**Project kick-off: pneumatic stopper cylinder for pallet conveyors**

Builders of assembly lines need a short air cylinder that stands under a conveyor and raises a stop in front of a workpiece pallet. They buy on yearly contracts and keep spares beside each line. Plan for 3,000 a year at a middle price.

- **Stopping:** a 40 kg pallet at 10 m/min, whose own buffer gives 1 mm. It may strike off centre, up to the tip.
- **Travel:** 25 mm, at up to 500 mm/s. Lowered, the unit stands no more than 32 mm above its mounting face; raised, it reaches at least 45 mm.
- **Stopping face:** flat and at least 10 mm wide. A fitter must be able to turn it to any direction with the unit bolted in, and it must then stay there.
- **Force:** 600 N of useful push at 0.6 MPa. The unit must also lower at that pressure while the running conveyor drags a stopped pallet against the tip with 100 N.
- **Air:** 0.15 to 1.0 MPa, proof 1.5 MPa, filtered to 40 micrometres, not oiled, from a 5/2 valve. Both connections are Rc 1/8 to ISO 7-1, on one side, and must stay clean in transport.
- **Mounting:** against the underside of a 10 mm plate with a 45 mm round opening and four holes on a 40 mm square. Some customers pass M5 screws through the unit from below, others drive M6 screws into it from above.
- **Room under the plate:** 65 x 65 mm and 90 mm deep, without air fittings.
- **Mass:** at most 1 kg, so that one hand can hold it in place.
- **Sensing:** the customers' 4 mm magnetic cylinder switches, fitted from outside.
- **Surroundings:** -20 to +70 °C, light dust.
- **Service:** seals replaceable with ordinary workshop tools.

Processes and suppliers are open.

---

**1. Turn the pallet into a load**

At 10 m/min (0.167 m/s) a 40 kg pallet carries 0.56 J. A buffer that gives 1 mm takes it with a peak of 2 x 0.56 / 0.001 = 1,100 N. I let the nose stand 28 mm above the mounting face, with the lowered rod flush in it. The raised tip is then at 53 mm, and the blow tilts the unit with 1,100 x 0.053 = 58 N m. This moment, not the air, sizes most of the front end.

**2. Let the piston rod be the stop**

A stop block on two guide posts would keep side load off the cylinder. But 12 mm posts in line with a 40 mm bore, with 3 mm walls, need 76 mm of width, and we have 65; set in the corners, they would meet the mounting screws. A thick rod does both jobs: 25 mm, steel C45, hard chromed. Raised, its largest moment is in the middle of the front bearing: 1,100 x 46.5 mm = 51 N m, or 33 MPa.

**3. Bore 40 mm, air both ways**

A 32 mm bore pushes 483 N at 0.6 MPa, which is too little. A 40 mm bore pushes 754 N, and about 600 N after a fifth for friction.

A spring could replace one air connection, but it needs length and works against one stroke. The 5/2 valve is there, so air drives both ways. The pull at 0.6 MPa is 459 N. A pallet dragging with 100 N loads the two bearings with 314 N in all. At a friction of 0.15, plus 20 N of rubbing at the pallet, that costs about 67 N. The price is that nothing holds the rod up when the air is off; whether a pallet may then run on is to be asked of the buyer.

**4. Put the two bearings far apart**

The front bearing is a PTFE-lined steel bush, 25 x 28 x 30 mm, which suits unoiled air. The rear one is a split acetal wear ring at the back of the piston, behind the seal. With the rod raised their middles are 43.5 mm apart, the shortest span. The wear ring then takes 1,100 x 46.5 / 43.5 = 1.2 kN, about 7.5 MPa, and the bush 2.3 kN, about 3 MPa.

**5. Aim the flat with a ring in the nose**

Turning the whole unit on its square of screws gives only four directions. So the rod has a flat, and a steel ring with a D-shaped hole turns in the nose and takes the rod with it. Two M4 set screws lock the ring through the nose, 25 mm above the mounting face and so clear of the 10 mm plate.

- The flat is cut 2.5 mm deep and is about 13.5 mm wide between its R2 edges. A 1 mm cut would give 9.8 mm even before rounding.
- A pallet on the edge of the flat twists with 1,100 x 6.7 mm = 7.4 N m. The screws, at 1.2 N m each, should hold about 13 N m.
- The flat is 31.5 mm long: ring, stroke and 0.5 mm. With the rod lowered it runs out inside the bush, about 2 mm ahead of the rod seal's groove, so the seal always runs on a round rod.

**6. Bring the piston in from the rear**

The plate's opening limits the nose to 44 mm. If the piston came in from the front, the cover's thread would have to be wider than the piston. An M42 thread would leave a seat 0.8 mm wide, of 109 mm². With the piston coming from the rear, an M40 x 1 thread leaves 1.8 mm and 239 mm².

Tightened to 120 N m, the cover presses on this seat with 15 to 18 kN. With 1.0 MPa behind the piston, the seat opens at 140 to 170 N m, against 58 from the pallet.

**7. Close the rear with a plate and a circlip**

Swaging the plate in would be cheap, but the seals could not be replaced. The plate's collar is held between a cone in the body and a DIN 472 circlip. Proof pressure pushes it with 1,980 N, about 13 MPa on the groove's face. The rear seat is 41 mm, wider than the free piston seal (40.9 mm), so the seal passes the rear airway untouched.

**8. Air paths and end stops**

Each port leads through a 3 mm hole to its chamber. At 500 mm/s the piston sweeps 0.63 l/s, about 90 m/s in that hole. Steps on piston and plate keep the rear hole open when the rod is down.

A nitrile bumper in each cover stands 1 mm proud. Four notches let air spread across the resting piston. Full pressure applied suddenly gives about 2 x 1,257 N; with the speed of arrival I reckon 2.6 kN.

**9. An aluminium body with switch slots**

The body holds about 95 cm³ of metal: 0.26 kg in aluminium, 0.75 kg in steel, which would take the unit to about 1.3 kg. An extruded profile also gives the two slots for 4 mm switches and the ridge that makes wall for the ports. A ferrite ring magnet rides ahead of the piston in an aluminium holder.

**Making, at 3,000 a year**

- Body, 6063-T6: extruded, sawn, bored, threaded, drilled, tapped, honed, anodised. The outer profile runs the full length. The hone needs a run-out, which also serves as the front air gallery.
- Front cover, rear plate, piston and magnet holder, 6061-T6: turned from bar; no moulds to pay for.
- Guide ring, C45: turned, D-hole milled, zinc plated.
- Rod: turned, ground while still round, then milled, chromed and polished.
- Bumpers, NBR: pressed in a mould. Wear ring, acetal, and port plugs, LDPE: injection moulded.
- Bought: bush, rod and piston seals, three O-rings, magnet, circlip, high nut M10 x 1.25, spring washer, set screws.

There are no cables; the customer fits switches and air lines.

**Assembly**

1. Press the bush into the cover; fit rod seal, O-ring and bumper.
2. Screw the cover home by its 40 mm flats and set the lock screw.
3. Stack holder, magnet, O-ring and piston on the rod, with the magnet centred. Tighten the nut to 12 N m, then fit piston seal and wear ring.
4. Grease bore and rod, and slide the rod in from the rear. The bush guides it before the piston seal reaches the body.
5. Fit the rear plate with its O-ring and bumper, then the circlip.
6. Insert the guide ring, aim the flat and tighten both ring screws.
7. Test for leaks and for travel at 0.15 MPa; plug the ports.

For service, take out the circlip and push the rod rearward: the piston drives the plate out. For the rod seal and the cover's O-ring, also back out the lock screw and unscrew the cover. For the O-ring inside the piston, undo the nut.

**Check against the brief**

- 40 kg at 10 m/min: not settled yet. The cover's seat takes 58 N m against at least 140; the piston's clamped joint takes 1.2 kN x 14 mm = 17 N m against about 23, a margin that hangs on the nut's friction and is to be tested. If the clamping falls short, the nut's torque must rise.
- Travel 25 mm; 28 mm lowered (at most 32), 53 mm raised (at least 45): met.
- 500 mm/s: to be tested.
- Flat at least 10 mm wide: met, 12.6 mm at its narrowest, by the tip.
- Aim in any direction: met. Holding it: to be tested.
- 600 N push: to be tested; the estimate has no reserve. If friction takes more than 154 N, the seals or the bore must change.
- Lowering against 100 N of drag: to be tested; about 67 N needed of 459 N.
- Pressure range and proof, unoiled air, temperature: to be tested.
- Ports, screw pattern and 45 mm opening: met, with two Rc 1/8, M6 threads and 5.1 mm through holes on a 40 mm square, and a 44 mm nose.
- Ports clean in transport: plugs fitted; their hold is to be tested.
- Room: met, 53 x 57.9 x 78 mm with the plugs in, of 65 x 65 x 90 mm.
- Mass: estimated at 0.81 kg; to be weighed.
- Switches: the slots fit; switching to be tested.
- Seals replaceable: met.
- Light dust: to be tested.
- Price: not costed.

**Weak spots**

- A pallet without a buffer may strike about three times as hard. Its 175 N m would open the cover's seat, so it is outside the rating.
- There is no wiper, and dust can enter round the rod. This stays open: if the dust test fails, the unit needs a D-shaped wiper that turns with the guide ring, as a round one would leave a gap at the flat.
- The flat has 0.3 mm of play in the ring, so the rod can turn about 2.6 degrees each way. The buyer has yet to say if that will do; if not, the D-hole must be closer.
- The body is only 0.85 mm thick outside the circlip groove, under the three side channels. That wall holds no air, but it carries part of the circlip's 1,980 N; its stress is still to be worked out. If it is too high, the channels must be shallower.
- The ports need a shortened bottoming tap, because they are 9.2 mm deep in a wall of about 10 mm.

design.py (build123d, millimetres) builds the pieces and their assembly, and ends with product, the parts list, where each made piece names the folder of its shop programs. Its other words: bodies: what moves as one, the first standing still; joins: how the copies of a body hold; joints: a tree, each at 0 in the pose drawn; after: joints that move first; holds_by: the pair that keeps a setting, or hand, or load; loose: taken away before the rest moves; flexible: thin and springy; stops: copies that meet at the end of a range; order: each copy with the way it comes from, and how far; show: about six seconds of the product at work; stands: false if it is held, hung or bolted down; mounted: what a wall, door or bench holds; comes_out: pulls right out; part_of: the larger machine; carries: the load of its use; yearly: how many are made in a year; spec: the ratings, loads, sizes and flows of such a product; drives: what moves each axis; tools: tool points with their payload.

FILE: design.py
"""Pneumatic stopper cylinder, 40 mm bore, 25 mm stroke, double acting, flat-sided rod, with magnet.

Unless it says otherwise, a piece is built about z, with z = 0 at its front and z growing toward the rear.
+y is the port side.
"""

from math import radians, tan

from build123d import *


BORE = 40
STROKE = 25
ROD_SIZE = 25
EDGE = 0.3  # broken edges
LEAD = 0.5  # lead-in of seats and spigots, across
RAMP = LEAD / tan(radians(20))  # its length where the rod or the bush enters
SEAL_RAMP = 0.9  # its length where a seal enters
SEAT_PLAY = 0.1  # on the diameter of each piloted piece; the coats take a third of it

# Static O-rings: squeezed by a fifth
CORD, GLAND_DEPTH, GLAND_W = 1.5, 1.2, 2.1

# Body: the extruded section
BODY_W = 53
BODY_L = 53 + STROKE
AXIS_Z = BODY_W / 2
CORNER = 2.3
RIDGE_H, RIDGE_TOP_W, RIDGE_FOOT_W = 4, 16, 22
RIDGE_TOP = BODY_W / 2 + RIDGE_H
SLOT_LEAN = 25  # slots for 4 mm cylinder switches
SLOT_FLOOR, SLOT_H, SLOT_W, SLOT_MOUTH = 23.3, 4.7, 5, 4
WAIST_DEPTH, WAIST_W, WAIST_FLOOR_W = 0.5, 31, 29
CHANNEL_SIDES = (90, 180, 270)
CHANNEL_FLOOR, CHANNEL_H, CHANNEL_W, CHANNEL_MOUTH = 23.1, 1, 19.2, 17.4
RIB_W = 1.8
DIE_R, LIP_R = 0.4, 0.2

# Body: mounting holes, M6 at both ends, M5 bolts pass through
MOUNT_PITCH = 40
MOUNT_DRILL = 5.1
MOUNT_THREAD, MOUNT_THREAD_PITCH, MOUNT_THREAD_L = 6, 1, 11
MOUNT_SINK_D = 6.4
COUNTERBORE_D, COUNTERBORE_DEPTH, COUNTERBORE_MOUTH = 9.5, 7, 10.4

# Body: ports, Rc 1/8 to ISO 7-1, with the gauge plane at the mouth
PORTS_Z = (23.5, BODY_L - 11)
PORT_THREAD, PORT_MINOR, PORT_PITCH, PORT_TAPER = 9.73, 8.57, 25.4 / 28, 1 / 16
PORT_USEFUL_L = 6.5  # full thread, as long as that of an R 1/8 fitting
PORT_THREAD_L = PORT_USEFUL_L + 1.5 * PORT_PITCH  # with the lead of a short bottoming tap
PORT_DEPTH = PORT_THREAD_L + 1.5 * PORT_PITCH
PORT_DRILL, PORT_MOUTH = 8.4, 10.2
AIRWAY_D = 3
AIRWAYS_Z = (PORTS_Z[0] + 0.5, PORTS_Z[1])

# Set screws, M4. The lock screw is tightened to 0.63 N m. The ring screws take 1.2 N m, at 53 MPa of shear in the
SET_THREAD, SET_PITCH, SET_MOUTH = 4, 0.7, 4.4
LOCK_SCREW_Z = 15
LOCK_SCREW_L, RING_SCREW_L = 10, 4

# Body: thread and pilot bore for the front cover. The piston goes in from the rear, so they are narrower than it and
# leave the nose a seat of 239 mm2. 120 N m give 15 to 18 kN, and the seat opens only at 140 to 170 N m;
# a pallet on the raised rod gives 58. Three times that blow presses it with 150 MPa, under the body's proof stress.
COVER_THREAD, COVER_PITCH, COVER_THREAD_L = 40, 1, 12.5
COVER_ALLOWANCE = 0.08  # 6H/6g: the body's thread is cut so much over size, and the cover's so much under
RELIEF_D, RELIEF_END = 40.4, 17.2  # the lock screw enters here, clear of the O-ring
PILOT_BORE, COVER_END = 38, 22  # the free O-ring clears the thread's crests

# Body: the bore is honed, and is 40 H8 once it has its hard coat
HONED_D = BORE + 0.04
GALLERY_D, GALLERY_W = 40.6, 4  # the hone runs out here, and the front airway enters
GALLERY_END = COVER_END + GALLERY_W

# Body: rear seat, wider than the free piston seal, which so passes the rear airway untouched
REAR_SEAT_D = 41
REAR_SEAT_Z = AIRWAYS_Z[1] - AIRWAY_D / 2 - EDGE

# Circlip DIN 472 42 x 1.75, with the standard's groove and edge margin
CLIP_BORE, CLIP_T, CLIP_GROOVE_D, CLIP_GROOVE_W, CLIP_MARGIN = 42, 1.75, 44.5, 1.85, 3.8
CLIP_BACK_W, CLIP_LUG_W, CLIP_EYE_D, CLIP_OFFSET, CLIP_GAP_ANGLE = 4.1, 5.9, 2.5, 1, 24
CLIP_Z = BODY_L - CLIP_MARGIN - CLIP_GROOVE_W

# Rear plate: its collar lies between the circlip and the cone that leads its O-ring in
PLATE_T, PLATE_COLLAR_L, PLATE_BOSS_D, PLATE_BOSS_H, PLATE_ROOT_R = 5.5, 1.2, 27, 5, 0.8
PLATE_POCKET_D, PLATE_POCKET_DEPTH = 21, 6.5  # room for the piston nut
PLATE_STEP_D, PLATE_STEP_L = 38, 1  # keeps the rear airway open
PLATE_GLAND_Z = 2
PLATE_D, PLATE_COLLAR_D = REAR_SEAT_D - SEAT_PLAY, CLIP_BORE - SEAT_PLAY
PLATE_L = PLATE_T + PLATE_BOSS_H
PLATE_Z = CLIP_Z - PLATE_T
PLATE_COLLAR_Z = PLATE_T - PLATE_COLLAR_L
REAR_CONE_Z = CLIP_Z - PLATE_COLLAR_L
REAR_BORE = [(CLIP_BORE + 2 * LEAD, BODY_L), (CLIP_BORE, BODY_L - LEAD), (CLIP_BORE, REAR_CONE_Z + SEAL_RAMP),
             (REAR_SEAT_D, REAR_CONE_Z), (REAR_SEAT_D, REAR_SEAT_Z)]
PLATE_RIM = [(PLATE_STEP_D, 0), (PLATE_STEP_D, PLATE_STEP_L), (PLATE_D - 2 * EDGE, PLATE_STEP_L),
             (PLATE_D, PLATE_STEP_L + EDGE), (PLATE_D, PLATE_COLLAR_Z), (PLATE_COLLAR_D, PLATE_COLLAR_Z + SEAL_RAMP)]

# Bumpers, 90 Shore A, one in a dovetail of each cover; notches let air pass while the piston rests on them
BUMPER_D, BUMPER_FOOT_D, BUMPER_BORE, BUMPER_T, BUMPER_SUNK = 33, 33.8, 26.5, 3, 2
BUMPER_NOTCHES, BUMPER_NOTCH_W = 4, 4
BUMPER_PROUD = BUMPER_T - BUMPER_SUNK

# Guide ring, alike from both sides
RECESS_D = 36
RING_D = RECESS_D - SEAT_PLAY
RING_HOLE_D, RING_FLAT, RING_CORNER_R = 26, 10.3, 2.5
RING_SCREW_Z = 3
RING_T = 2 * RING_SCREW_Z
RING_GROOVE_D, RING_GROOVE_W = 34, 4.1
RING_GROOVE_Z = RING_SCREW_Z - RING_GROOVE_W / 2

# Rod bush, wrapped, ISO 3547 25 x 28 x 30, in an H7 seat; its butt seam is left out
BUSH_SEAT_D, BUSH_L, BUSH_PRESS = 28, 30, 0.06

# Rod seal, U-ring 25 x 33 x 5.5; the wall behind its groove carries the front bumper
ROD_SEAL_D, ROD_SEAL_W, ROD_SEAL_GROOVE_W, ROD_SEAL_Z = 33, 5.5, 6, 10.5
ROD_SEAL_HEEL, LIP_T, LIP_PRESS = 2.5, 1.3, 0.3

# Front cover: z = 0 is the shoulder that seats on the body
NOSE_D, NOSE_L = 44, 28
SPANNER_AF, SPANNER_L = 40, 14
COVER_CLOCK = 26.5  # where the thread brings the spanner flats to rest
RING_SCREW_ANGLES = (45, 135)
NECK_D, NECK_L = 38.5, 2.5  # at both ends of the thread; the lock screw bears on the rear one
PILOT_D = PILOT_BORE - SEAT_PLAY
COVER_GLAND_Z = 18.4
ROD_WAY_D = 25.4
RECESS_FLOOR = RING_T - NOSE_L
BUSH_Z = RECESS_FLOOR + LEAD
BUSH_END = BUSH_Z + BUSH_L

# Magnet and its holder
MAGNET_D, MAGNET_BORE, MAGNET_T, MAGNET_PLAY = 38, 29, 4, 0.2
HOLDER_FLANGE_T, HOLDER_ROOT_R = 2, 0.4  # the bumper's blow of 2.6 kN gives 60 MPa in the root
HOLDER_L = HOLDER_FLANGE_T + MAGNET_T + MAGNET_PLAY
HOLDER_HUB_D = MAGNET_BORE - 2 * MAGNET_PLAY
HOLDER_Z = COVER_END + BUMPER_PROUD + STROKE

# Piston
PISTON_Z = HOLDER_Z + HOLDER_L
PISTON_L = PLATE_Z - BUMPER_PROUD - PISTON_Z
PISTON_D, PISTON_BORE = 39.2, 12
PISTON_STEP_D, PISTON_STEP_L = 36, 0.7  # lets air from the rear port behind the piston
NUT_RECESS_D, PISTON_WEB = 25, 5
PISTON_SEAL_BORE, PISTON_SEAL_W, PISTON_SEAL_PRESS = 32, 3, 0.45
SEAL_GROOVE_Z, SEAL_GROOVE_W = 1.3, 3.4
WEAR_BORE, WEAR_D, WEAR_W, WEAR_SPLIT = 37, BORE - 0.25, 4, 2
WEAR_GROOVE_Z, WEAR_GROOVE_W = 5.7, 4.2

# Piston nut, high, UNI 5587 M10 x 1.25, on a spring washer DIN 128 A10; tightened to 12 N m
STUD_THREAD, STUD_PITCH = 10, 1.25
NUT_AF, NUT_H, STUD_SPARE = 17, 10, 1
WASHER_BORE, WASHER_D, WASHER_T, WASHER_SPLIT = 10.2, 18.1, 1.8, 1

# Rod: 25 f7 once it has its chrome
ROD_D = ROD_SIZE - 0.07
ROD_FLAT, ROD_TIP_D, ROD_TIP_L = 10, 23.2, 2
ROD_FLAT_L = RING_T + STROKE + 0.5  # runs out inside the bush, ahead of the rod seal
ROD_EDGE_R = 2  # along the flat and its run-out, to spare the bush and the seal
ROD_RUNOUT_SLOPE = tan(radians(30))  # the seal rides up it when the rod goes in
ROD_RUNOUT_L = (ROD_SIZE / 2 - ROD_FLAT) / ROD_RUNOUT_SLOPE
ROD_SHOULDER = NOSE_L + HOLDER_Z
ROD_L = ROD_SHOULDER + HOLDER_L + PISTON_WEB + WASHER_T + NUT_H + STUD_SPARE
SPIGOT_D = PISTON_BORE - 0.04
SPIGOT_END = ROD_SHOULDER + HOLDER_L + PISTON_WEB - LEAD
SPIGOT_GLAND_Z = ROD_SHOULDER + HOLDER_L + 1.2
STUD_RELIEF_D, STUD_RELIEF_W = 8.2, 2

# Shipping plugs: their ribs are 0.4 tight on the crests of the port's thread, which aren't drawn
PLUG_FLANGE_D, PLUG_FLANGE_T, PLUG_HOLLOW_D, PLUG_EDGE_R = 11.2, 0.9, 6.7, 0.2
PLUG_D, PLUG_L, PLUG_FLOOR_T, PLUG_ROOT_R, PLUG_DRAFT = 8.5, 5.5, 1, 0.4, 1.5
PLUG_RIBS, PLUG_RIB_W, PLUG_RIB_L, PLUG_RIB_D = 8, 0.8, 2.5, PORT_MINOR + 0.4


def half_section(*corners):
    """A turned outline from (diameter, z) corners, to be revolved about z."""
    with BuildSketch(Plane.XZ) as section:
        with BuildLine():
            Polyline(*[(d / 2, z) for d, z in corners], close=True)
        make_face()
    return section.sketch


def band(inner_d, outer_d, z, width):
    """The section of a plain ring or groove."""
    return half_section((inner_d, z), (outer_d, z), (outer_d, z + width), (inner_d, z + width))


def body_section():
    """The outline that the extrusion die gives."""
    outward = (Align.CENTER, Align.MIN)
    half = BODY_W / 2
    with BuildSketch() as channel:
        Polygon((-WAIST_FLOOR_W / 2, half - WAIST_DEPTH), (WAIST_FLOOR_W / 2, half - WAIST_DEPTH),
                (WAIST_W / 2, half), (-WAIST_W / 2, half), align=None)
        with Locations((0, CHANNEL_FLOOR)):
            Rectangle(CHANNEL_W, CHANNEL_H, align=outward)
            Rectangle(CHANNEL_MOUTH, half - CHANNEL_FLOOR, align=outward)
            Rectangle(RIB_W, half - WAIST_DEPTH - CHANNEL_FLOOR, align=outward, mode=Mode.SUBTRACT)
    with BuildSketch() as slot:
        with Locations((0, SLOT_FLOOR)):
            Rectangle(SLOT_W, SLOT_H, align=outward)
            Rectangle(SLOT_MOUTH, 2 * SLOT_H, align=outward)
    with BuildSketch() as section:
        Rectangle(BODY_W, BODY_W)
        chamfer(section.vertices(), CORNER)
        Polygon((-RIDGE_FOOT_W / 2, half), (RIDGE_FOOT_W / 2, half),
                (RIDGE_TOP_W / 2, RIDGE_TOP), (-RIDGE_TOP_W / 2, RIDGE_TOP), align=None)
        for side in CHANNEL_SIDES:
            add(channel.sketch.rotate(Axis.Z, side), mode=Mode.SUBTRACT)
        for lean in (-SLOT_LEAN, SLOT_LEAN):
            add(slot.sketch.rotate(Axis.Z, lean), mode=Mode.SUBTRACT)
        lips = section.edges().filter_by(lambda edge: edge.length < 2 * DIE_R)
        lip_corners = [corner.center() for corner in lips.vertices()]
        fillet([corner for corner in section.vertices() if corner.center() not in lip_corners], DIE_R)
        fillet([corner for corner in section.vertices() if corner.center() in lip_corners], LIP_R)
    return section.sketch


def port_hole():
    """The room of one port; z = 0 is its mouth, and it points to -z."""
    outline = half_section((0, 0), (PORT_MOUTH, 0), (PORT_THREAD, (PORT_THREAD - PORT_MOUTH) / 2),
                           (PORT_THREAD - PORT_TAPER * PORT_THREAD_L, -PORT_THREAD_L), (PORT_DRILL, -PORT_THREAD_L),
                           (PORT_DRILL, -PORT_DEPTH), (0, -PORT_DEPTH))
    with BuildPart() as port:
        revolve(outline, Axis.Z)
    return port.part


def make_body():
    section = body_section()
    bore = half_section(
        (0, BODY_L), *REAR_BORE, (HONED_D, REAR_SEAT_Z - SEAL_RAMP), (HONED_D, COVER_END), (PILOT_BORE, COVER_END),
        (PILOT_BORE, RELIEF_END + SEAL_RAMP), (PILOT_BORE + 2 * LEAD, RELIEF_END), (COVER_THREAD, RELIEF_END),
        (COVER_THREAD, (RELIEF_D - COVER_THREAD) / 2), (RELIEF_D, 0), (0, 0))
    relief = band(0, RELIEF_D, COVER_THREAD_L, RELIEF_END - COVER_THREAD_L)
    gallery = band(0, GALLERY_D, COVER_END, GALLERY_W)
    clip_groove = band(0, CLIP_GROOVE_D, CLIP_Z, CLIP_GROOVE_W)
    port = port_hole()
    with BuildPart() as body:
        extrude(section, BODY_L, dir=(0, 0, 1))
        for cut in (bore, relief, gallery, clip_groove):
            revolve(cut, Axis.Z, mode=Mode.SUBTRACT)
        for end in (Plane((0, 0, 0), z_dir=(0, 0, -1)), Plane.XY.offset(BODY_L)):
            with Locations(end), GridLocations(MOUNT_PITCH, MOUNT_PITCH, 2, 2):
                CounterSinkHole(COUNTERBORE_D / 2, COUNTERBORE_MOUTH / 2, COUNTERBORE_DEPTH, 90)
            with Locations(end.offset(-COUNTERBORE_DEPTH)), GridLocations(MOUNT_PITCH, MOUNT_PITCH, 2, 2):
                CounterSinkHole(MOUNT_THREAD / 2, MOUNT_SINK_D / 2, MOUNT_THREAD_L, 90)
        with GridLocations(MOUNT_PITCH, MOUNT_PITCH, 2, 2):
            Hole(MOUNT_DRILL / 2)
        with Locations(*[Plane((0, RIDGE_TOP, z), z_dir=(0, 1, 0)) for z in PORTS_Z]):
            add(port, mode=Mode.SUBTRACT)
        with Locations(*[Plane((0, RIDGE_TOP, z), z_dir=(0, 1, 0)) for z in AIRWAYS_Z]):
            Hole(AIRWAY_D / 2, RIDGE_TOP)
        with Locations(Plane((0, RIDGE_TOP, LOCK_SCREW_Z), z_dir=(0, 1, 0))):
            CounterSinkHole(SET_THREAD / 2, SET_MOUTH / 2, RIDGE_TOP, 90)
    return body.part


def make_front_cover():
    thread_chamfer = (COVER_THREAD - NECK_D) / 2
    outside = half_section(
        (0, -NOSE_L), (NOSE_D - 2 * EDGE, -NOSE_L), (NOSE_D, EDGE - NOSE_L), (NOSE_D, 0),
        (NECK_D, 0), (NECK_D, NECK_L),
        (COVER_THREAD, NECK_L), (COVER_THREAD, COVER_THREAD_L - thread_chamfer),
        (NECK_D, COVER_THREAD_L), (NECK_D, RELIEF_END),
        (PILOT_D, RELIEF_END), (PILOT_D, COVER_END - LEAD), (PILOT_D - 2 * LEAD, COVER_END), (0, COVER_END))
    bumper_floor = COVER_END - BUMPER_SUNK
    inside = half_section(
        (0, -NOSE_L), (RECESS_D + 2 * EDGE, -NOSE_L), (RECESS_D, EDGE - NOSE_L), (RECESS_D, RECESS_FLOOR),
        (BUSH_SEAT_D + 2 * LEAD, RECESS_FLOOR), (BUSH_SEAT_D, RECESS_FLOOR + RAMP), (BUSH_SEAT_D, BUSH_END),
        (ROD_WAY_D, BUSH_END), (ROD_WAY_D, bumper_floor - RAMP), (ROD_WAY_D + 2 * LEAD, bumper_floor),
        (BUMPER_FOOT_D, bumper_floor), (BUMPER_D, COVER_END - EDGE), (BUMPER_D + 2 * EDGE, COVER_END), (0, COVER_END))
    gland = band(PILOT_BORE - 2 * GLAND_DEPTH, PILOT_BORE, COVER_GLAND_Z, GLAND_W)
    seal_groove = band(ROD_SIZE, ROD_SEAL_D, ROD_SEAL_Z, ROD_SEAL_GROOVE_W)
    with BuildPart() as cover:
        revolve(outside, Axis.Z)
        for cut in (inside, gland, seal_groove):
            revolve(cut, Axis.Z, mode=Mode.SUBTRACT)
        with BuildSketch(Plane.XY.offset(-NOSE_L)):
            with PolarLocations(SPANNER_AF / 2, 2):
                Rectangle(NOSE_D - SPANNER_AF, NOSE_D, align=(Align.MIN, Align.CENTER))
        extrude(amount=SPANNER_L, mode=Mode.SUBTRACT)
        with Locations(*[radial(angle, NOSE_D / 2, RING_SCREW_Z - NOSE_L) for angle in RING_SCREW_ANGLES]):
            CounterSinkHole(SET_THREAD / 2, SET_MOUTH / 2, NOSE_D / 2, 90)
    return cover.part


def make_guide_ring():
    blank = half_section((0, 0), (RING_D - 2 * EDGE, 0), (RING_D, EDGE),
                         (RING_D, RING_T - EDGE), (RING_D - 2 * EDGE, RING_T), (0, RING_T))
    groove = band(RING_GROOVE_D, RECESS_D, RING_GROOVE_Z, RING_GROOVE_W)
    with BuildPart() as ring:
        revolve(blank, Axis.Z)
        revolve(groove, Axis.Z, mode=Mode.SUBTRACT)
        with BuildSketch() as d_hole:
            Circle(RING_HOLE_D / 2)
            with Locations((0, RING_FLAT)):
                Rectangle(RING_HOLE_D, RING_HOLE_D, align=(Align.CENTER, Align.MIN), mode=Mode.SUBTRACT)
            fillet(d_hole.vertices().group_by(Axis.Y)[-1], RING_CORNER_R)
        extrude(amount=RING_T, mode=Mode.SUBTRACT)
        for side in (0, -1):
            chamfer(ring.faces().sort_by(Axis.Z)[side].inner_wires()[0].edges(), EDGE)
    return ring.part


def make_rod():
    stud_chamfer = (STUD_THREAD - STUD_RELIEF_D) / 2
    outline = half_section(
        (0, 0), (ROD_TIP_D, 0), (ROD_D, ROD_TIP_L), (ROD_D, ROD_SHOULDER - EDGE), (ROD_D - 2 * EDGE, ROD_SHOULDER),
        (SPIGOT_D, ROD_SHOULDER), (SPIGOT_D, SPIGOT_END - LEAD), (SPIGOT_D - 2 * LEAD, SPIGOT_END),
        (STUD_THREAD, SPIGOT_END), (STUD_THREAD, ROD_L - stud_chamfer), (STUD_RELIEF_D, ROD_L), (0, ROD_L))
    gland = band(PISTON_BORE - 2 * GLAND_DEPTH, PISTON_BORE, SPIGOT_GLAND_Z, GLAND_W)
    relief = band(STUD_RELIEF_D, PISTON_BORE, SPIGOT_END, STUD_RELIEF_W)
    with BuildPart() as rod:
        revolve(outline, Axis.Z)
        for groove in (gland, relief):
            revolve(groove, Axis.Z, mode=Mode.SUBTRACT)
        with BuildSketch(Plane.YZ):
            Polygon((ROD_FLAT - EDGE, 0), (ROD_SIZE / 2, 0), (ROD_SIZE / 2, ROD_FLAT_L + ROD_RUNOUT_L),
                    (ROD_FLAT, ROD_FLAT_L), (ROD_FLAT, EDGE / ROD_RUNOUT_SLOPE), align=None)
        extrude(amount=ROD_SIZE / 2, both=True, mode=Mode.SUBTRACT)
        shank = rod.faces().sort_by(SortBy.AREA)[-1]
        rim = shank.edges().filter_by_position(Axis.Z, 2 * ROD_TIP_L, ROD_FLAT_L + ROD_RUNOUT_L)
        fillet(rim.filter_by_position(Axis.Y, ROD_FLAT - EDGE, ROD_SIZE), ROD_EDGE_R)
    return rod.part


def make_piston():
    step_z = PISTON_L - PISTON_STEP_L
    outline = half_section(
        (PISTON_BORE + 2 * LEAD, 0), (PISTON_D - 2 * EDGE, 0), (PISTON_D, EDGE), (PISTON_D, step_z),
        (PISTON_STEP_D, step_z), (PISTON_STEP_D, PISTON_L),
        (NUT_RECESS_D + 2 * EDGE, PISTON_L), (NUT_RECESS_D, PISTON_L - EDGE), (NUT_RECESS_D, PISTON_WEB),
        (PISTON_BORE, PISTON_WEB), (PISTON_BORE, 2 * LEAD))
    seal_groove = band(PISTON_SEAL_BORE, BORE, SEAL_GROOVE_Z, SEAL_GROOVE_W)
    wear_groove = band(WEAR_BORE, BORE, WEAR_GROOVE_Z, WEAR_GROOVE_W)
    with BuildPart() as piston:
        revolve(outline, Axis.Z)
        for groove in (seal_groove, wear_groove):
            revolve(groove, Axis.Z, mode=Mode.SUBTRACT)
    return piston.part


def make_magnet_holder():
    outline = half_section(
        (PISTON_BORE + 2 * LEAD, 0), (MAGNET_D - 2 * EDGE, 0), (MAGNET_D, EDGE), (MAGNET_D, HOLDER_FLANGE_T),
        (HOLDER_HUB_D, HOLDER_FLANGE_T), (HOLDER_HUB_D, HOLDER_L - EDGE), (HOLDER_HUB_D - 2 * EDGE, HOLDER_L),
        (PISTON_BORE, HOLDER_L), (PISTON_BORE, LEAD))
    with BuildPart() as holder:
        revolve(outline, Axis.Z)
        fillet(holder.faces().filter_by(Plane.XY).sort_by(Axis.Z)[1].inner_wires()[0].edges(), HOLDER_ROOT_R)
    return holder.part


def make_rear_plate():
    outline = half_section(
        (0, PLATE_POCKET_DEPTH), (PLATE_POCKET_D, PLATE_POCKET_DEPTH), (PLATE_POCKET_D, BUMPER_SUNK),
        (BUMPER_FOOT_D, BUMPER_SUNK), (BUMPER_D, EDGE), (BUMPER_D + 2 * EDGE, 0),
        *PLATE_RIM, (PLATE_COLLAR_D, PLATE_T),
        (PLATE_BOSS_D, PLATE_T), (PLATE_BOSS_D, PLATE_L - EDGE), (PLATE_BOSS_D - 2 * EDGE, PLATE_L), (0, PLATE_L))
    gland = band(REAR_SEAT_D - 2 * GLAND_DEPTH, REAR_SEAT_D, PLATE_GLAND_Z, GLAND_W)
    with BuildPart() as plate:
        revolve(outline, Axis.Z)
        revolve(gland, Axis.Z, mode=Mode.SUBTRACT)
        clip_face = plate.faces().filter_by(Plane.XY).sort_by(Axis.Z)[-3]
        fillet(clip_face.inner_wires()[0].edges(), PLATE_ROOT_R)
    return plate.part


def plain_ring(bore, outer_d, width, split=0):
    """A ring of one section, with a split on its -y side if it has one."""
    with BuildPart() as ring:
        with BuildSketch():
            Circle(outer_d / 2)
            Circle(bore / 2, mode=Mode.SUBTRACT)
            if split:
                Rectangle(split, outer_d, align=(Align.CENTER, Align.MAX), mode=Mode.SUBTRACT)
        extrude(amount=width)
    return ring.part


def make_bumper():
    """z = 0 is the foot, and the piston meets the other face."""
    section = half_section((BUMPER_BORE, 0), (BUMPER_FOOT_D, 0), (BUMPER_D, BUMPER_SUNK - EDGE),
                           (BUMPER_D, BUMPER_T), (BUMPER_BORE, BUMPER_T))
    with BuildPart() as bumper:
        revolve(section, Axis.Z)
        with BuildSketch(Plane.XY.offset(BUMPER_SUNK)):
            with PolarLocations(BUMPER_D / 2, BUMPER_NOTCHES):
                Rectangle(BUMPER_D / 2, BUMPER_NOTCH_W)
        extrude(amount=BUMPER_PROUD, mode=Mode.SUBTRACT)
    return bumper.part


def make_wear_ring():
    return plain_ring(WEAR_BORE, WEAR_D, WEAR_W, WEAR_SPLIT)


def make_port_plug():
    """z = 0 is the flange's underside, and the shank points to -z."""
    taper = 2 * tan(radians(PLUG_DRAFT))
    hollow_depth = PLUG_FLANGE_T + PLUG_L - PLUG_FLOOR_T
    tip_d = PLUG_D - taper * PLUG_L
    shell = half_section((0, -PLUG_L), (tip_d, -PLUG_L), (PLUG_D, 0),
                         (PLUG_FLANGE_D, 0), (PLUG_FLANGE_D, PLUG_FLANGE_T), (0, PLUG_FLANGE_T))
    hollow = half_section((0, PLUG_FLOOR_T - PLUG_L), (PLUG_HOLLOW_D - taper * hollow_depth, PLUG_FLOOR_T - PLUG_L),
                          (PLUG_HOLLOW_D, PLUG_FLANGE_T), (0, PLUG_FLANGE_T))
    rib_crests = half_section((0, 0), (PLUG_RIB_D, 0), (PLUG_RIB_D, -PLUG_RIB_L),
                              (tip_d - EDGE, -PLUG_L), (0, -PLUG_L))
    with BuildPart() as ribs:
        with BuildSketch():
            with PolarLocations(0, PLUG_RIBS):
                Rectangle(PLUG_RIB_D, PLUG_RIB_W, align=(Align.MIN, Align.CENTER))
        extrude(amount=-PLUG_L)
        revolve(rib_crests, Axis.Z, mode=Mode.INTERSECT)
    with BuildPart() as plug:
        revolve(shell, Axis.Z)
        fillet(plug.faces().filter_by(Plane.XY).sort_by(Axis.Z)[1].inner_wires()[0].edges(), PLUG_ROOT_R)
        add(ribs.part)
        revolve(hollow, Axis.Z, mode=Mode.SUBTRACT)
        fillet(plug.edges(Select.LAST).group_by(Axis.Z)[0], PLUG_ROOT_R)
        fillet(plug.edges().group_by(Axis.Z)[-1], PLUG_EDGE_R)
    return plug.part


def make_bush():
    with BuildPart() as bush:
        Cylinder((BUSH_SEAT_D + BUSH_PRESS) / 2, BUSH_L, align=(Align.CENTER, Align.CENTER, Align.MIN))
        Hole(ROD_SIZE / 2)
        chamfer(bush.edges().filter_by(GeomType.CIRCLE), EDGE)
    return bush.part


def make_magnet():
    return plain_ring(MAGNET_BORE, MAGNET_D, MAGNET_T)


def make_spring_washer():
    return plain_ring(WASHER_BORE, WASHER_D, WASHER_T, WASHER_SPLIT)


def make_rod_seal():
    """The lips open toward the rear."""
    inner_lip, outer_lip = ROD_D - 2 * LIP_PRESS, ROD_SEAL_D + 2 * LIP_PRESS
    middle = (ROD_SIZE + ROD_SEAL_D) / 2
    section = half_section(
        (ROD_SIZE, 0), (ROD_SEAL_D, 0), (ROD_SEAL_D, ROD_SEAL_HEEL),
        (outer_lip, ROD_SEAL_W - LEAD), (ROD_SEAL_D, ROD_SEAL_W), (outer_lip - 2 * LIP_T, ROD_SEAL_W),
        (middle + LIP_T, ROD_SEAL_HEEL), (middle - LIP_T, ROD_SEAL_HEEL),
        (inner_lip + 2 * LIP_T, ROD_SEAL_W), (ROD_SIZE, ROD_SEAL_W), (inner_lip, ROD_SEAL_W - LEAD),
        (ROD_SIZE, ROD_SEAL_HEEL))
    with BuildPart() as seal:
        revolve(section, Axis.Z)
    return seal.part


def make_piston_seal():
    """A double-acting seal with a round bead inside and out; z = 0 is its middle plane."""
    height = (BORE - PISTON_SEAL_BORE) / 2 + PISTON_SEAL_PRESS
    with BuildPart() as seal:
        with BuildSketch(Plane.XZ):
            with Locations(((PISTON_SEAL_BORE + height) / 2, 0)):
                SlotOverall(height, PISTON_SEAL_W)
                with GridLocations(0, PISTON_SEAL_W + LIP_T, 1, 2):
                    Circle(PISTON_SEAL_W / 3, mode=Mode.SUBTRACT)
        revolve(axis=Axis.Z)
    return seal.part


def make_o_ring(seat_d):
    """Stretched onto its groove inside a seat of that diameter, not squeezed; z = 0 is its middle plane."""
    with BuildPart() as o_ring:
        Torus(seat_d / 2 - GLAND_DEPTH / 2, CORD / 2)
    return o_ring.part


def make_circlip():
    eye_r = (CLIP_GROOVE_D - CLIP_LUG_W) / 2 - EDGE
    gap_half = CLIP_GROOVE_D * tan(radians(CLIP_GAP_ANGLE))
    with BuildPart() as clip:
        with BuildSketch():
            Circle(CLIP_GROOVE_D / 2)
            with Locations((0, CLIP_OFFSET)):
                Circle(CLIP_GROOVE_D / 2 - CLIP_BACK_W + CLIP_OFFSET, mode=Mode.SUBTRACT)
            Polygon((0, 0), (gap_half, CLIP_GROOVE_D), (-gap_half, CLIP_GROOVE_D), align=None, mode=Mode.SUBTRACT)
            with PolarLocations(eye_r, 2, 90 - CLIP_GAP_ANGLE, 2 * CLIP_GAP_ANGLE, endpoint=True):
                Circle(CLIP_LUG_W / 2)
                Circle(CLIP_EYE_D / 2, mode=Mode.SUBTRACT)
        extrude(amount=CLIP_T)
    return clip.part


def make_piston_nut():
    crown = half_section((0, 0), (NUT_AF, 0), (NUT_AF + NUT_H / tan(radians(30)), NUT_H / 2),
                         (NUT_AF, NUT_H), (0, NUT_H))
    with BuildPart() as nut:
        with BuildSketch():
            RegularPolygon(NUT_AF / 2, 6, major_radius=False)
            Circle(STUD_THREAD / 2, mode=Mode.SUBTRACT)
        extrude(amount=NUT_H)
        revolve(crown, Axis.Z, mode=Mode.INTERSECT)
    return nut.part


def make_set_screw(length):
    """ISO 4026: z = 0 is the socket's end."""
    key = SET_THREAD / 2
    with BuildPart() as screw:
        Cylinder(SET_THREAD / 2, length, align=(Align.CENTER, Align.CENTER, Align.MAX))
        chamfer(screw.edges().sort_by(Axis.Z)[0], LEAD)
        with BuildSketch():
            RegularPolygon(key / 2, 6, major_radius=False)
        extrude(amount=-key, mode=Mode.SUBTRACT)
    return screw.part


def radial(angle, r, z):
    """A place at radius r whose z points away from the axis."""
    return Rot(0, 0, angle) * Location((r, 0, z), (0, 90, 0))


def on_axis(depth, turn=0):
    """A place on the cylinder's axis, so far behind the body's front face."""
    return Plane((0, depth, AXIS_Z), x_dir=(-1, 0, 0), z_dir=(0, 1, 0)).location * Rot(0, 0, turn)


COVER_PLACE = on_axis(0, COVER_CLOCK)
RING_SCREW_PLACES = [COVER_PLACE * radial(angle, RING_GROOVE_D / 2 + RING_SCREW_L, RING_SCREW_Z - NOSE_L)
                     for angle in RING_SCREW_ANGLES]
PORT_MOUTHS = [(0, depth, AXIS_Z + RIDGE_TOP) for depth in PORTS_Z]
ROD_END = (0, -NOSE_L, AXIS_Z)
RAISED_END = (0, -NOSE_L - STROKE, AXIS_Z)
FORWARD = (0, -1, 0)
REARWARD = (0, 1, 0)
UP = (0, 0, 1)
DOWN = (0, 0, -1)
BLOW = 1100  # newtons on the raised rod: 40 kg at 10 m/min, on a pallet whose buffer gives 1 mm
PLUG_PULL = 12
BACK_OFF = 180  # degrees on each ring screw that free the guide ring
SCREW_OUT = round(360 * (NOSE_D - RING_GROOVE_D) / 2 / SET_PITCH)  # degrees until a ring screw leaves the nose

if __name__ == "__main__":
    bumper, plug, ring_screw = make_bumper(), make_port_plug(), make_set_screw(RING_SCREW_L)
    assembly = Compound(children=[
        on_axis(0) * make_body(),  # Body-1
        COVER_PLACE * make_front_cover(),  # Front cover-1
        on_axis(BUSH_Z) * make_bush(),  # Rod bush-1
        on_axis(ROD_SEAL_Z) * make_rod_seal(),  # Rod seal-1
        on_axis(COVER_GLAND_Z + GLAND_W / 2) * make_o_ring(PILOT_BORE),  # Cover O-ring-1
        Location((0, LOCK_SCREW_Z, AXIS_Z + NECK_D / 2 + LOCK_SCREW_L)) * make_set_screw(LOCK_SCREW_L),  # Lock screw-1
        on_axis(COVER_END - BUMPER_SUNK) * bumper,  # Bumper-1
        on_axis(PLATE_Z + BUMPER_SUNK) * Rot(0, 180, 0) * bumper,  # Bumper-2
        on_axis(PLATE_Z) * make_rear_plate(),  # Rear plate-1
        on_axis(PLATE_Z + PLATE_T / 2) * make_o_ring(REAR_SEAT_D),  # Rear O-ring-1
        on_axis(CLIP_Z) * make_circlip(),  # Circlip-1
        on_axis(-NOSE_L) * make_guide_ring(),  # Guide ring-1
        *[place * ring_screw for place in RING_SCREW_PLACES],  # Ring screw
        on_axis(-NOSE_L) * make_rod(),  # Rod-1
        on_axis(SPIGOT_GLAND_Z + GLAND_W / 2 - NOSE_L) * make_o_ring(PISTON_BORE),  # Spigot O-ring-1
        on_axis(HOLDER_Z) * make_magnet_holder(),  # Magnet holder-1
        on_axis(PISTON_Z - MAGNET_T) * make_magnet(),  # Magnet-1
        on_axis(PISTON_Z) * make_piston(),  # Piston-1
        on_axis(PISTON_Z + SEAL_GROOVE_Z + SEAL_GROOVE_W / 2) * make_piston_seal(),  # Piston seal-1
        on_axis(PISTON_Z + WEAR_GROOVE_Z + (WEAR_GROOVE_W - WEAR_W) / 2, 90) * make_wear_ring(),  # Wear ring-1
        on_axis(PISTON_Z + PISTON_WEB) * make_spring_washer(),  # Spring washer-1
        on_axis(PISTON_Z + PISTON_WEB + WASHER_T) * make_piston_nut(),  # Piston nut-1
        *[Location(mouth) * plug for mouth in PORT_MOUTHS],  # Port plug
    ])

product = {
    "name": "Pneumatic stopper cylinder 40 x 25",
    "yearly": 3000,
    "pieces": {
        "Body": {"folder": "body", "material": "aluminium 6063-T6", "finish": "matt anodised aluminium",
                 "threads": [{"male": False, "d": COVER_THREAD, "pitch": COVER_PITCH,
                              "from": [0, 0, 0], "to": [0, 0, COVER_THREAD_L]}]},
        "Front cover": {"folder": "front_cover", "material": "aluminium 6061-T6", "finish": "aluminium",
                        "threads": [{"male": True, "d": COVER_THREAD, "pitch": COVER_PITCH,
                                     "from": [0, 0, NECK_L], "to": [0, 0, COVER_THREAD_L]}]},
        "Guide ring": {"folder": "guide_ring", "material": "steel C45", "finish": "zinc steel"},
        "Rod": {"folder": "rod", "material": "steel C45", "finish": "steel"},
        "Piston": {"folder": "piston", "material": "aluminium 6061-T6", "finish": "aluminium"},
        "Magnet holder": {"folder": "magnet_holder", "material": "aluminium 6061-T6", "finish": "aluminium"},
        "Rear plate": {"folder": "rear_plate", "material": "aluminium 6061-T6", "finish": "aluminium"},
        "Bumper": {"folder": "bumper", "material": "rubber NBR", "finish": "black rubber"},
        "Wear ring": {"folder": "wear_ring", "material": "acetal (POM)", "finish": "white plastic", "flexible": True},
        "Port plug": {"folder": "port_plug", "material": "LDPE", "finish": "#3f9bfa plastic"},
        "Rod bush": {"bought": "wrapped PTFE-lined steel bush ISO 3547 25 x 28 x 30", "material": "steel",
                     "finish": "steel", "grams": 28},
        "Rod seal": {"bought": "pneumatic U-ring lip seal 25 x 33 x 5.5 NBR", "material": "rubber NBR",
                     "finish": "black rubber", "grams": 2},
        "Piston seal": {"bought": "double-acting pneumatic piston seal 40 x 32 x 3 NBR", "material": "rubber NBR",
                        "finish": "black rubber", "grams": 1.5},
        "Cover O-ring": {"bought": "ORING 35x1.5", "material": "rubber NBR"},
        "Rear O-ring": {"bought": "ORING 38x1.5", "material": "rubber NBR"},
        "Spigot O-ring": {"bought": "ORING 9.5x1.5", "material": "rubber NBR"},
        "Magnet": {"bought": "bonded ferrite ring magnet 38 x 29 x 4, axial", "material": "ferrite",
                   "finish": "dark grey plastic", "grams": 7},
        "Circlip": {"bought": "internal circlip DIN 472 42 x 1.75", "material": "spring steel",
                    "finish": "blackened steel", "grams": 5.5, "flexible": True},
        "Spring washer": {"bought": "lock washer DIN 128 A10", "material": "spring steel",
                          "finish": "blackened steel", "grams": 2.4},
        "Piston nut": {"bought": "high hexagon nut UNI 5587 M10 x 1.25", "material": "steel", "finish": "zinc steel",
                       "grams": 14, "threads": [{"male": False, "d": STUD_THREAD, "pitch": STUD_PITCH,
                                                 "from": [0, 0, 0], "to": [0, 0, NUT_H]}]},
        "Lock screw": {"bought": "ISO4026 M4x10", "finish": "steel"},
        "Ring screw": {"bought": "ISO4026 M4x4"},
    },
    "bodies": {
        "barrel": ["Body-1"],
        "guide": ["Guide ring-1"],
        "rod": ["Rod-1", "Spigot O-ring-1", "Magnet holder-1", "Magnet-1", "Piston-1", "Piston seal-1",
                "Wear ring-1", "Spring washer-1", "Piston nut-1"],
        "ring screw 1": ["Ring screw-1"],
        "ring screw 2": ["Ring screw-2"],
        "plug 1": ["Port plug-1"],
        "plug 2": ["Port plug-2"],
    },
    # Cover, nut and set screws also have a thread locker that a tool undoes; it is no join here
    "joins": [
        ["Rod bush-1", "Front cover-1", "press"],
        ["Bumper-1", "Front cover-1", "snap"],
        ["Bumper-2", "Rear plate-1", "snap"],
    ],
    "joints": [
        # The shipping plugs only stick in the ports, and are pulled before air is piped.
        *[{"name": f"unplug {n}", "type": "slide", "on": "barrel", "moves": f"plug {n}",
           "at": mouth, "axis": UP, "range": [0, PLUG_PULL], "loose": True}
          for n, mouth in enumerate(PORT_MOUTHS, 1)],
        *[{"name": f"loosen {n}", "type": "screw", "on": "barrel", "moves": f"ring screw {n}",
           "at": place.position, "axis": place.z_axis.direction, "pitch": SET_PITCH, "range": [0, SCREW_OUT],
           "comes_out": True}
          for n, place in enumerate(RING_SCREW_PLACES, 1)],
        {"name": "aim", "type": "hinge", "on": "barrel", "moves": "guide", "at": ROD_END, "axis": FORWARD,
         "after": {"loosen 1": BACK_OFF, "loosen 2": BACK_OFF}, "holds_by": ["Ring screw-1", "Guide ring-1"]},
        {"name": "stroke", "type": "slide", "on": "guide", "moves": "rod", "at": ROD_END, "axis": FORWARD,
         "range": [0, STROKE]},
    ],
    "stops": [
        {"joint": "stroke", "at": 0, "between": ["Piston-1", "Bumper-2"]},
        {"joint": "stroke", "at": STROKE, "between": ["Magnet holder-1", "Bumper-1"]},
    ],
    # Supply: air at 0.15 to 1.0 MPa from a 5/2 valve outside; the rear port extends, the front port retracts.
    # Push is 754 N at 0.6 MPa and 1257 N at 1.0 MPa, pull 459 N and 766 N. It has no electric part and no cable.
    "drives": [{"joint": "stroke", "by": ["Body-1", "Piston-1"], "rated": 754, "peak": 1257, "speed": 500}],
    # The payload is the pallet that it stops at 10 m/min; it doesn't lift it
    "tools": [{"on": "Rod-1", "at": ROD_END, "payload_kg": 40}],
    "carries": [{"on": ["Rod-1"], "newtons": BLOW, "way": DOWN}],
    "stands": False,  # in use it is bolted under the conveyor, nose up
    "mounted": ["Body-1"],
    "part_of": "pallet conveyor",
    "order": [
        {"put": ["Body-1"]},
        {"group": "front end", "steps": [
            {"put": ["Front cover-1"]},
            {"put": ["Rod bush-1"], "from": FORWARD, "travel": 45},
            {"put": ["Rod seal-1"], "from": REARWARD, "travel": 20},
            {"put": ["Cover O-ring-1"], "from": REARWARD, "travel": 15},
            {"put": ["Bumper-1"], "from": REARWARD, "travel": 10}]},
        {"put": ["@front end"], "from": FORWARD, "travel": 30},
        {"put": ["Lock screw-1"], "from": UP, "travel": 15},
        {"group": "piston and rod", "steps": [
            {"put": ["Rod-1"]},
            {"put": ["Magnet holder-1"], "from": REARWARD, "travel": 30},
            {"put": ["Magnet-1"], "from": REARWARD, "travel": 25},
            {"put": ["Spigot O-ring-1"], "from": REARWARD, "travel": 20},
            {"put": ["Piston-1"], "from": REARWARD, "travel": 20},
            {"put": ["Spring washer-1"], "from": REARWARD, "travel": 15},
            {"put": ["Piston nut-1"], "from": REARWARD, "travel": 15},
            {"put": ["Piston seal-1"], "from": REARWARD, "travel": 20},
            {"put": ["Wear ring-1"], "from": REARWARD, "travel": 15}]},
        # The bush already guides the rod when the piston seal reaches the body.
        {"put": ["@piston and rod"], "from": REARWARD, "travel": 110},
        {"group": "rear end", "steps": [
            {"put": ["Rear plate-1"]},
            {"put": ["Rear O-ring-1"], "from": FORWARD, "travel": 10},
            {"put": ["Bumper-2"], "from": FORWARD, "travel": 10}]},
        {"put": ["@rear end"], "from": REARWARD, "travel": 20},
        {"put": ["Circlip-1"], "from": REARWARD, "travel": 10},
        {"put": ["Guide ring-1"], "from": FORWARD, "travel": 15},
        *[{"put": [f"Ring screw-{n}"], "from": place.z_axis.direction, "travel": 10}
          for n, place in enumerate(RING_SCREW_PLACES, 1)],
        {"put": ["Port plug-1", "Port plug-2"], "from": UP, "travel": 10},
    ],
    "show": [
        {"move": {"unplug 1": PLUG_PULL, "unplug 2": PLUG_PULL}, "seconds": 0.6},
        {"move": {"stroke": STROKE}, "seconds": 0.6},
        {"move": {"stroke": 0}, "seconds": 0.6},
        {"move": {"stroke": STROKE}, "seconds": 0.6},
        {"move": {"loosen 1": BACK_OFF, "loosen 2": BACK_OFF}, "seconds": 0.4},
        {"move": {"aim": 90}, "seconds": 1},
        {"move": {"loosen 1": 0, "loosen 2": 0}, "seconds": 0.4},
        {"move": {"stroke": 0}, "seconds": 0.6},
        {"move": {"stroke": STROKE}, "seconds": 0.6},
        {"move": {"stroke": 0}, "seconds": 0.6},
    ],
    "spec": {
        "size": [BODY_W, NOSE_L + BODY_L, BODY_W + RIDGE_H + PLUG_FLANGE_T],
        "grams": 810,
        "mates": [["Body-1", "Rc1/8"], ["Body-1", "holes 40"], ["Body-1", "M6"]],
        # 754 N is the theoretical push at 0.6 MPa; four fifths of it is the usual figure after friction, an estimate
        "work": [{"drive": "stroke", "by": "fluid", "out": "stroke", "travel": STROKE, "newtons": 600, "rated": 754}],
        "loads": [{"in": "Body-1", "bar": 10}, {"on": "Rod-1", "newtons": BLOW, "way": DOWN, "at": RAISED_END}],
        # Air leaves by the port where it came in, so each way ends in its chamber
        "flows": [
            {"of": "air", "bar": 10, "bore": AIRWAY_D, "in": (0, port, AXIS_Z + RIDGE_TOP - PORT_THREAD_L),
             "out": (0, chamber, AXIS_Z - (BORE + PISTON_STEP_D) / 4)}
            for port, chamber in zip(PORTS_Z, (HOLDER_Z - STROKE / 2, PLATE_Z - BUMPER_PROUD))],
    },
}
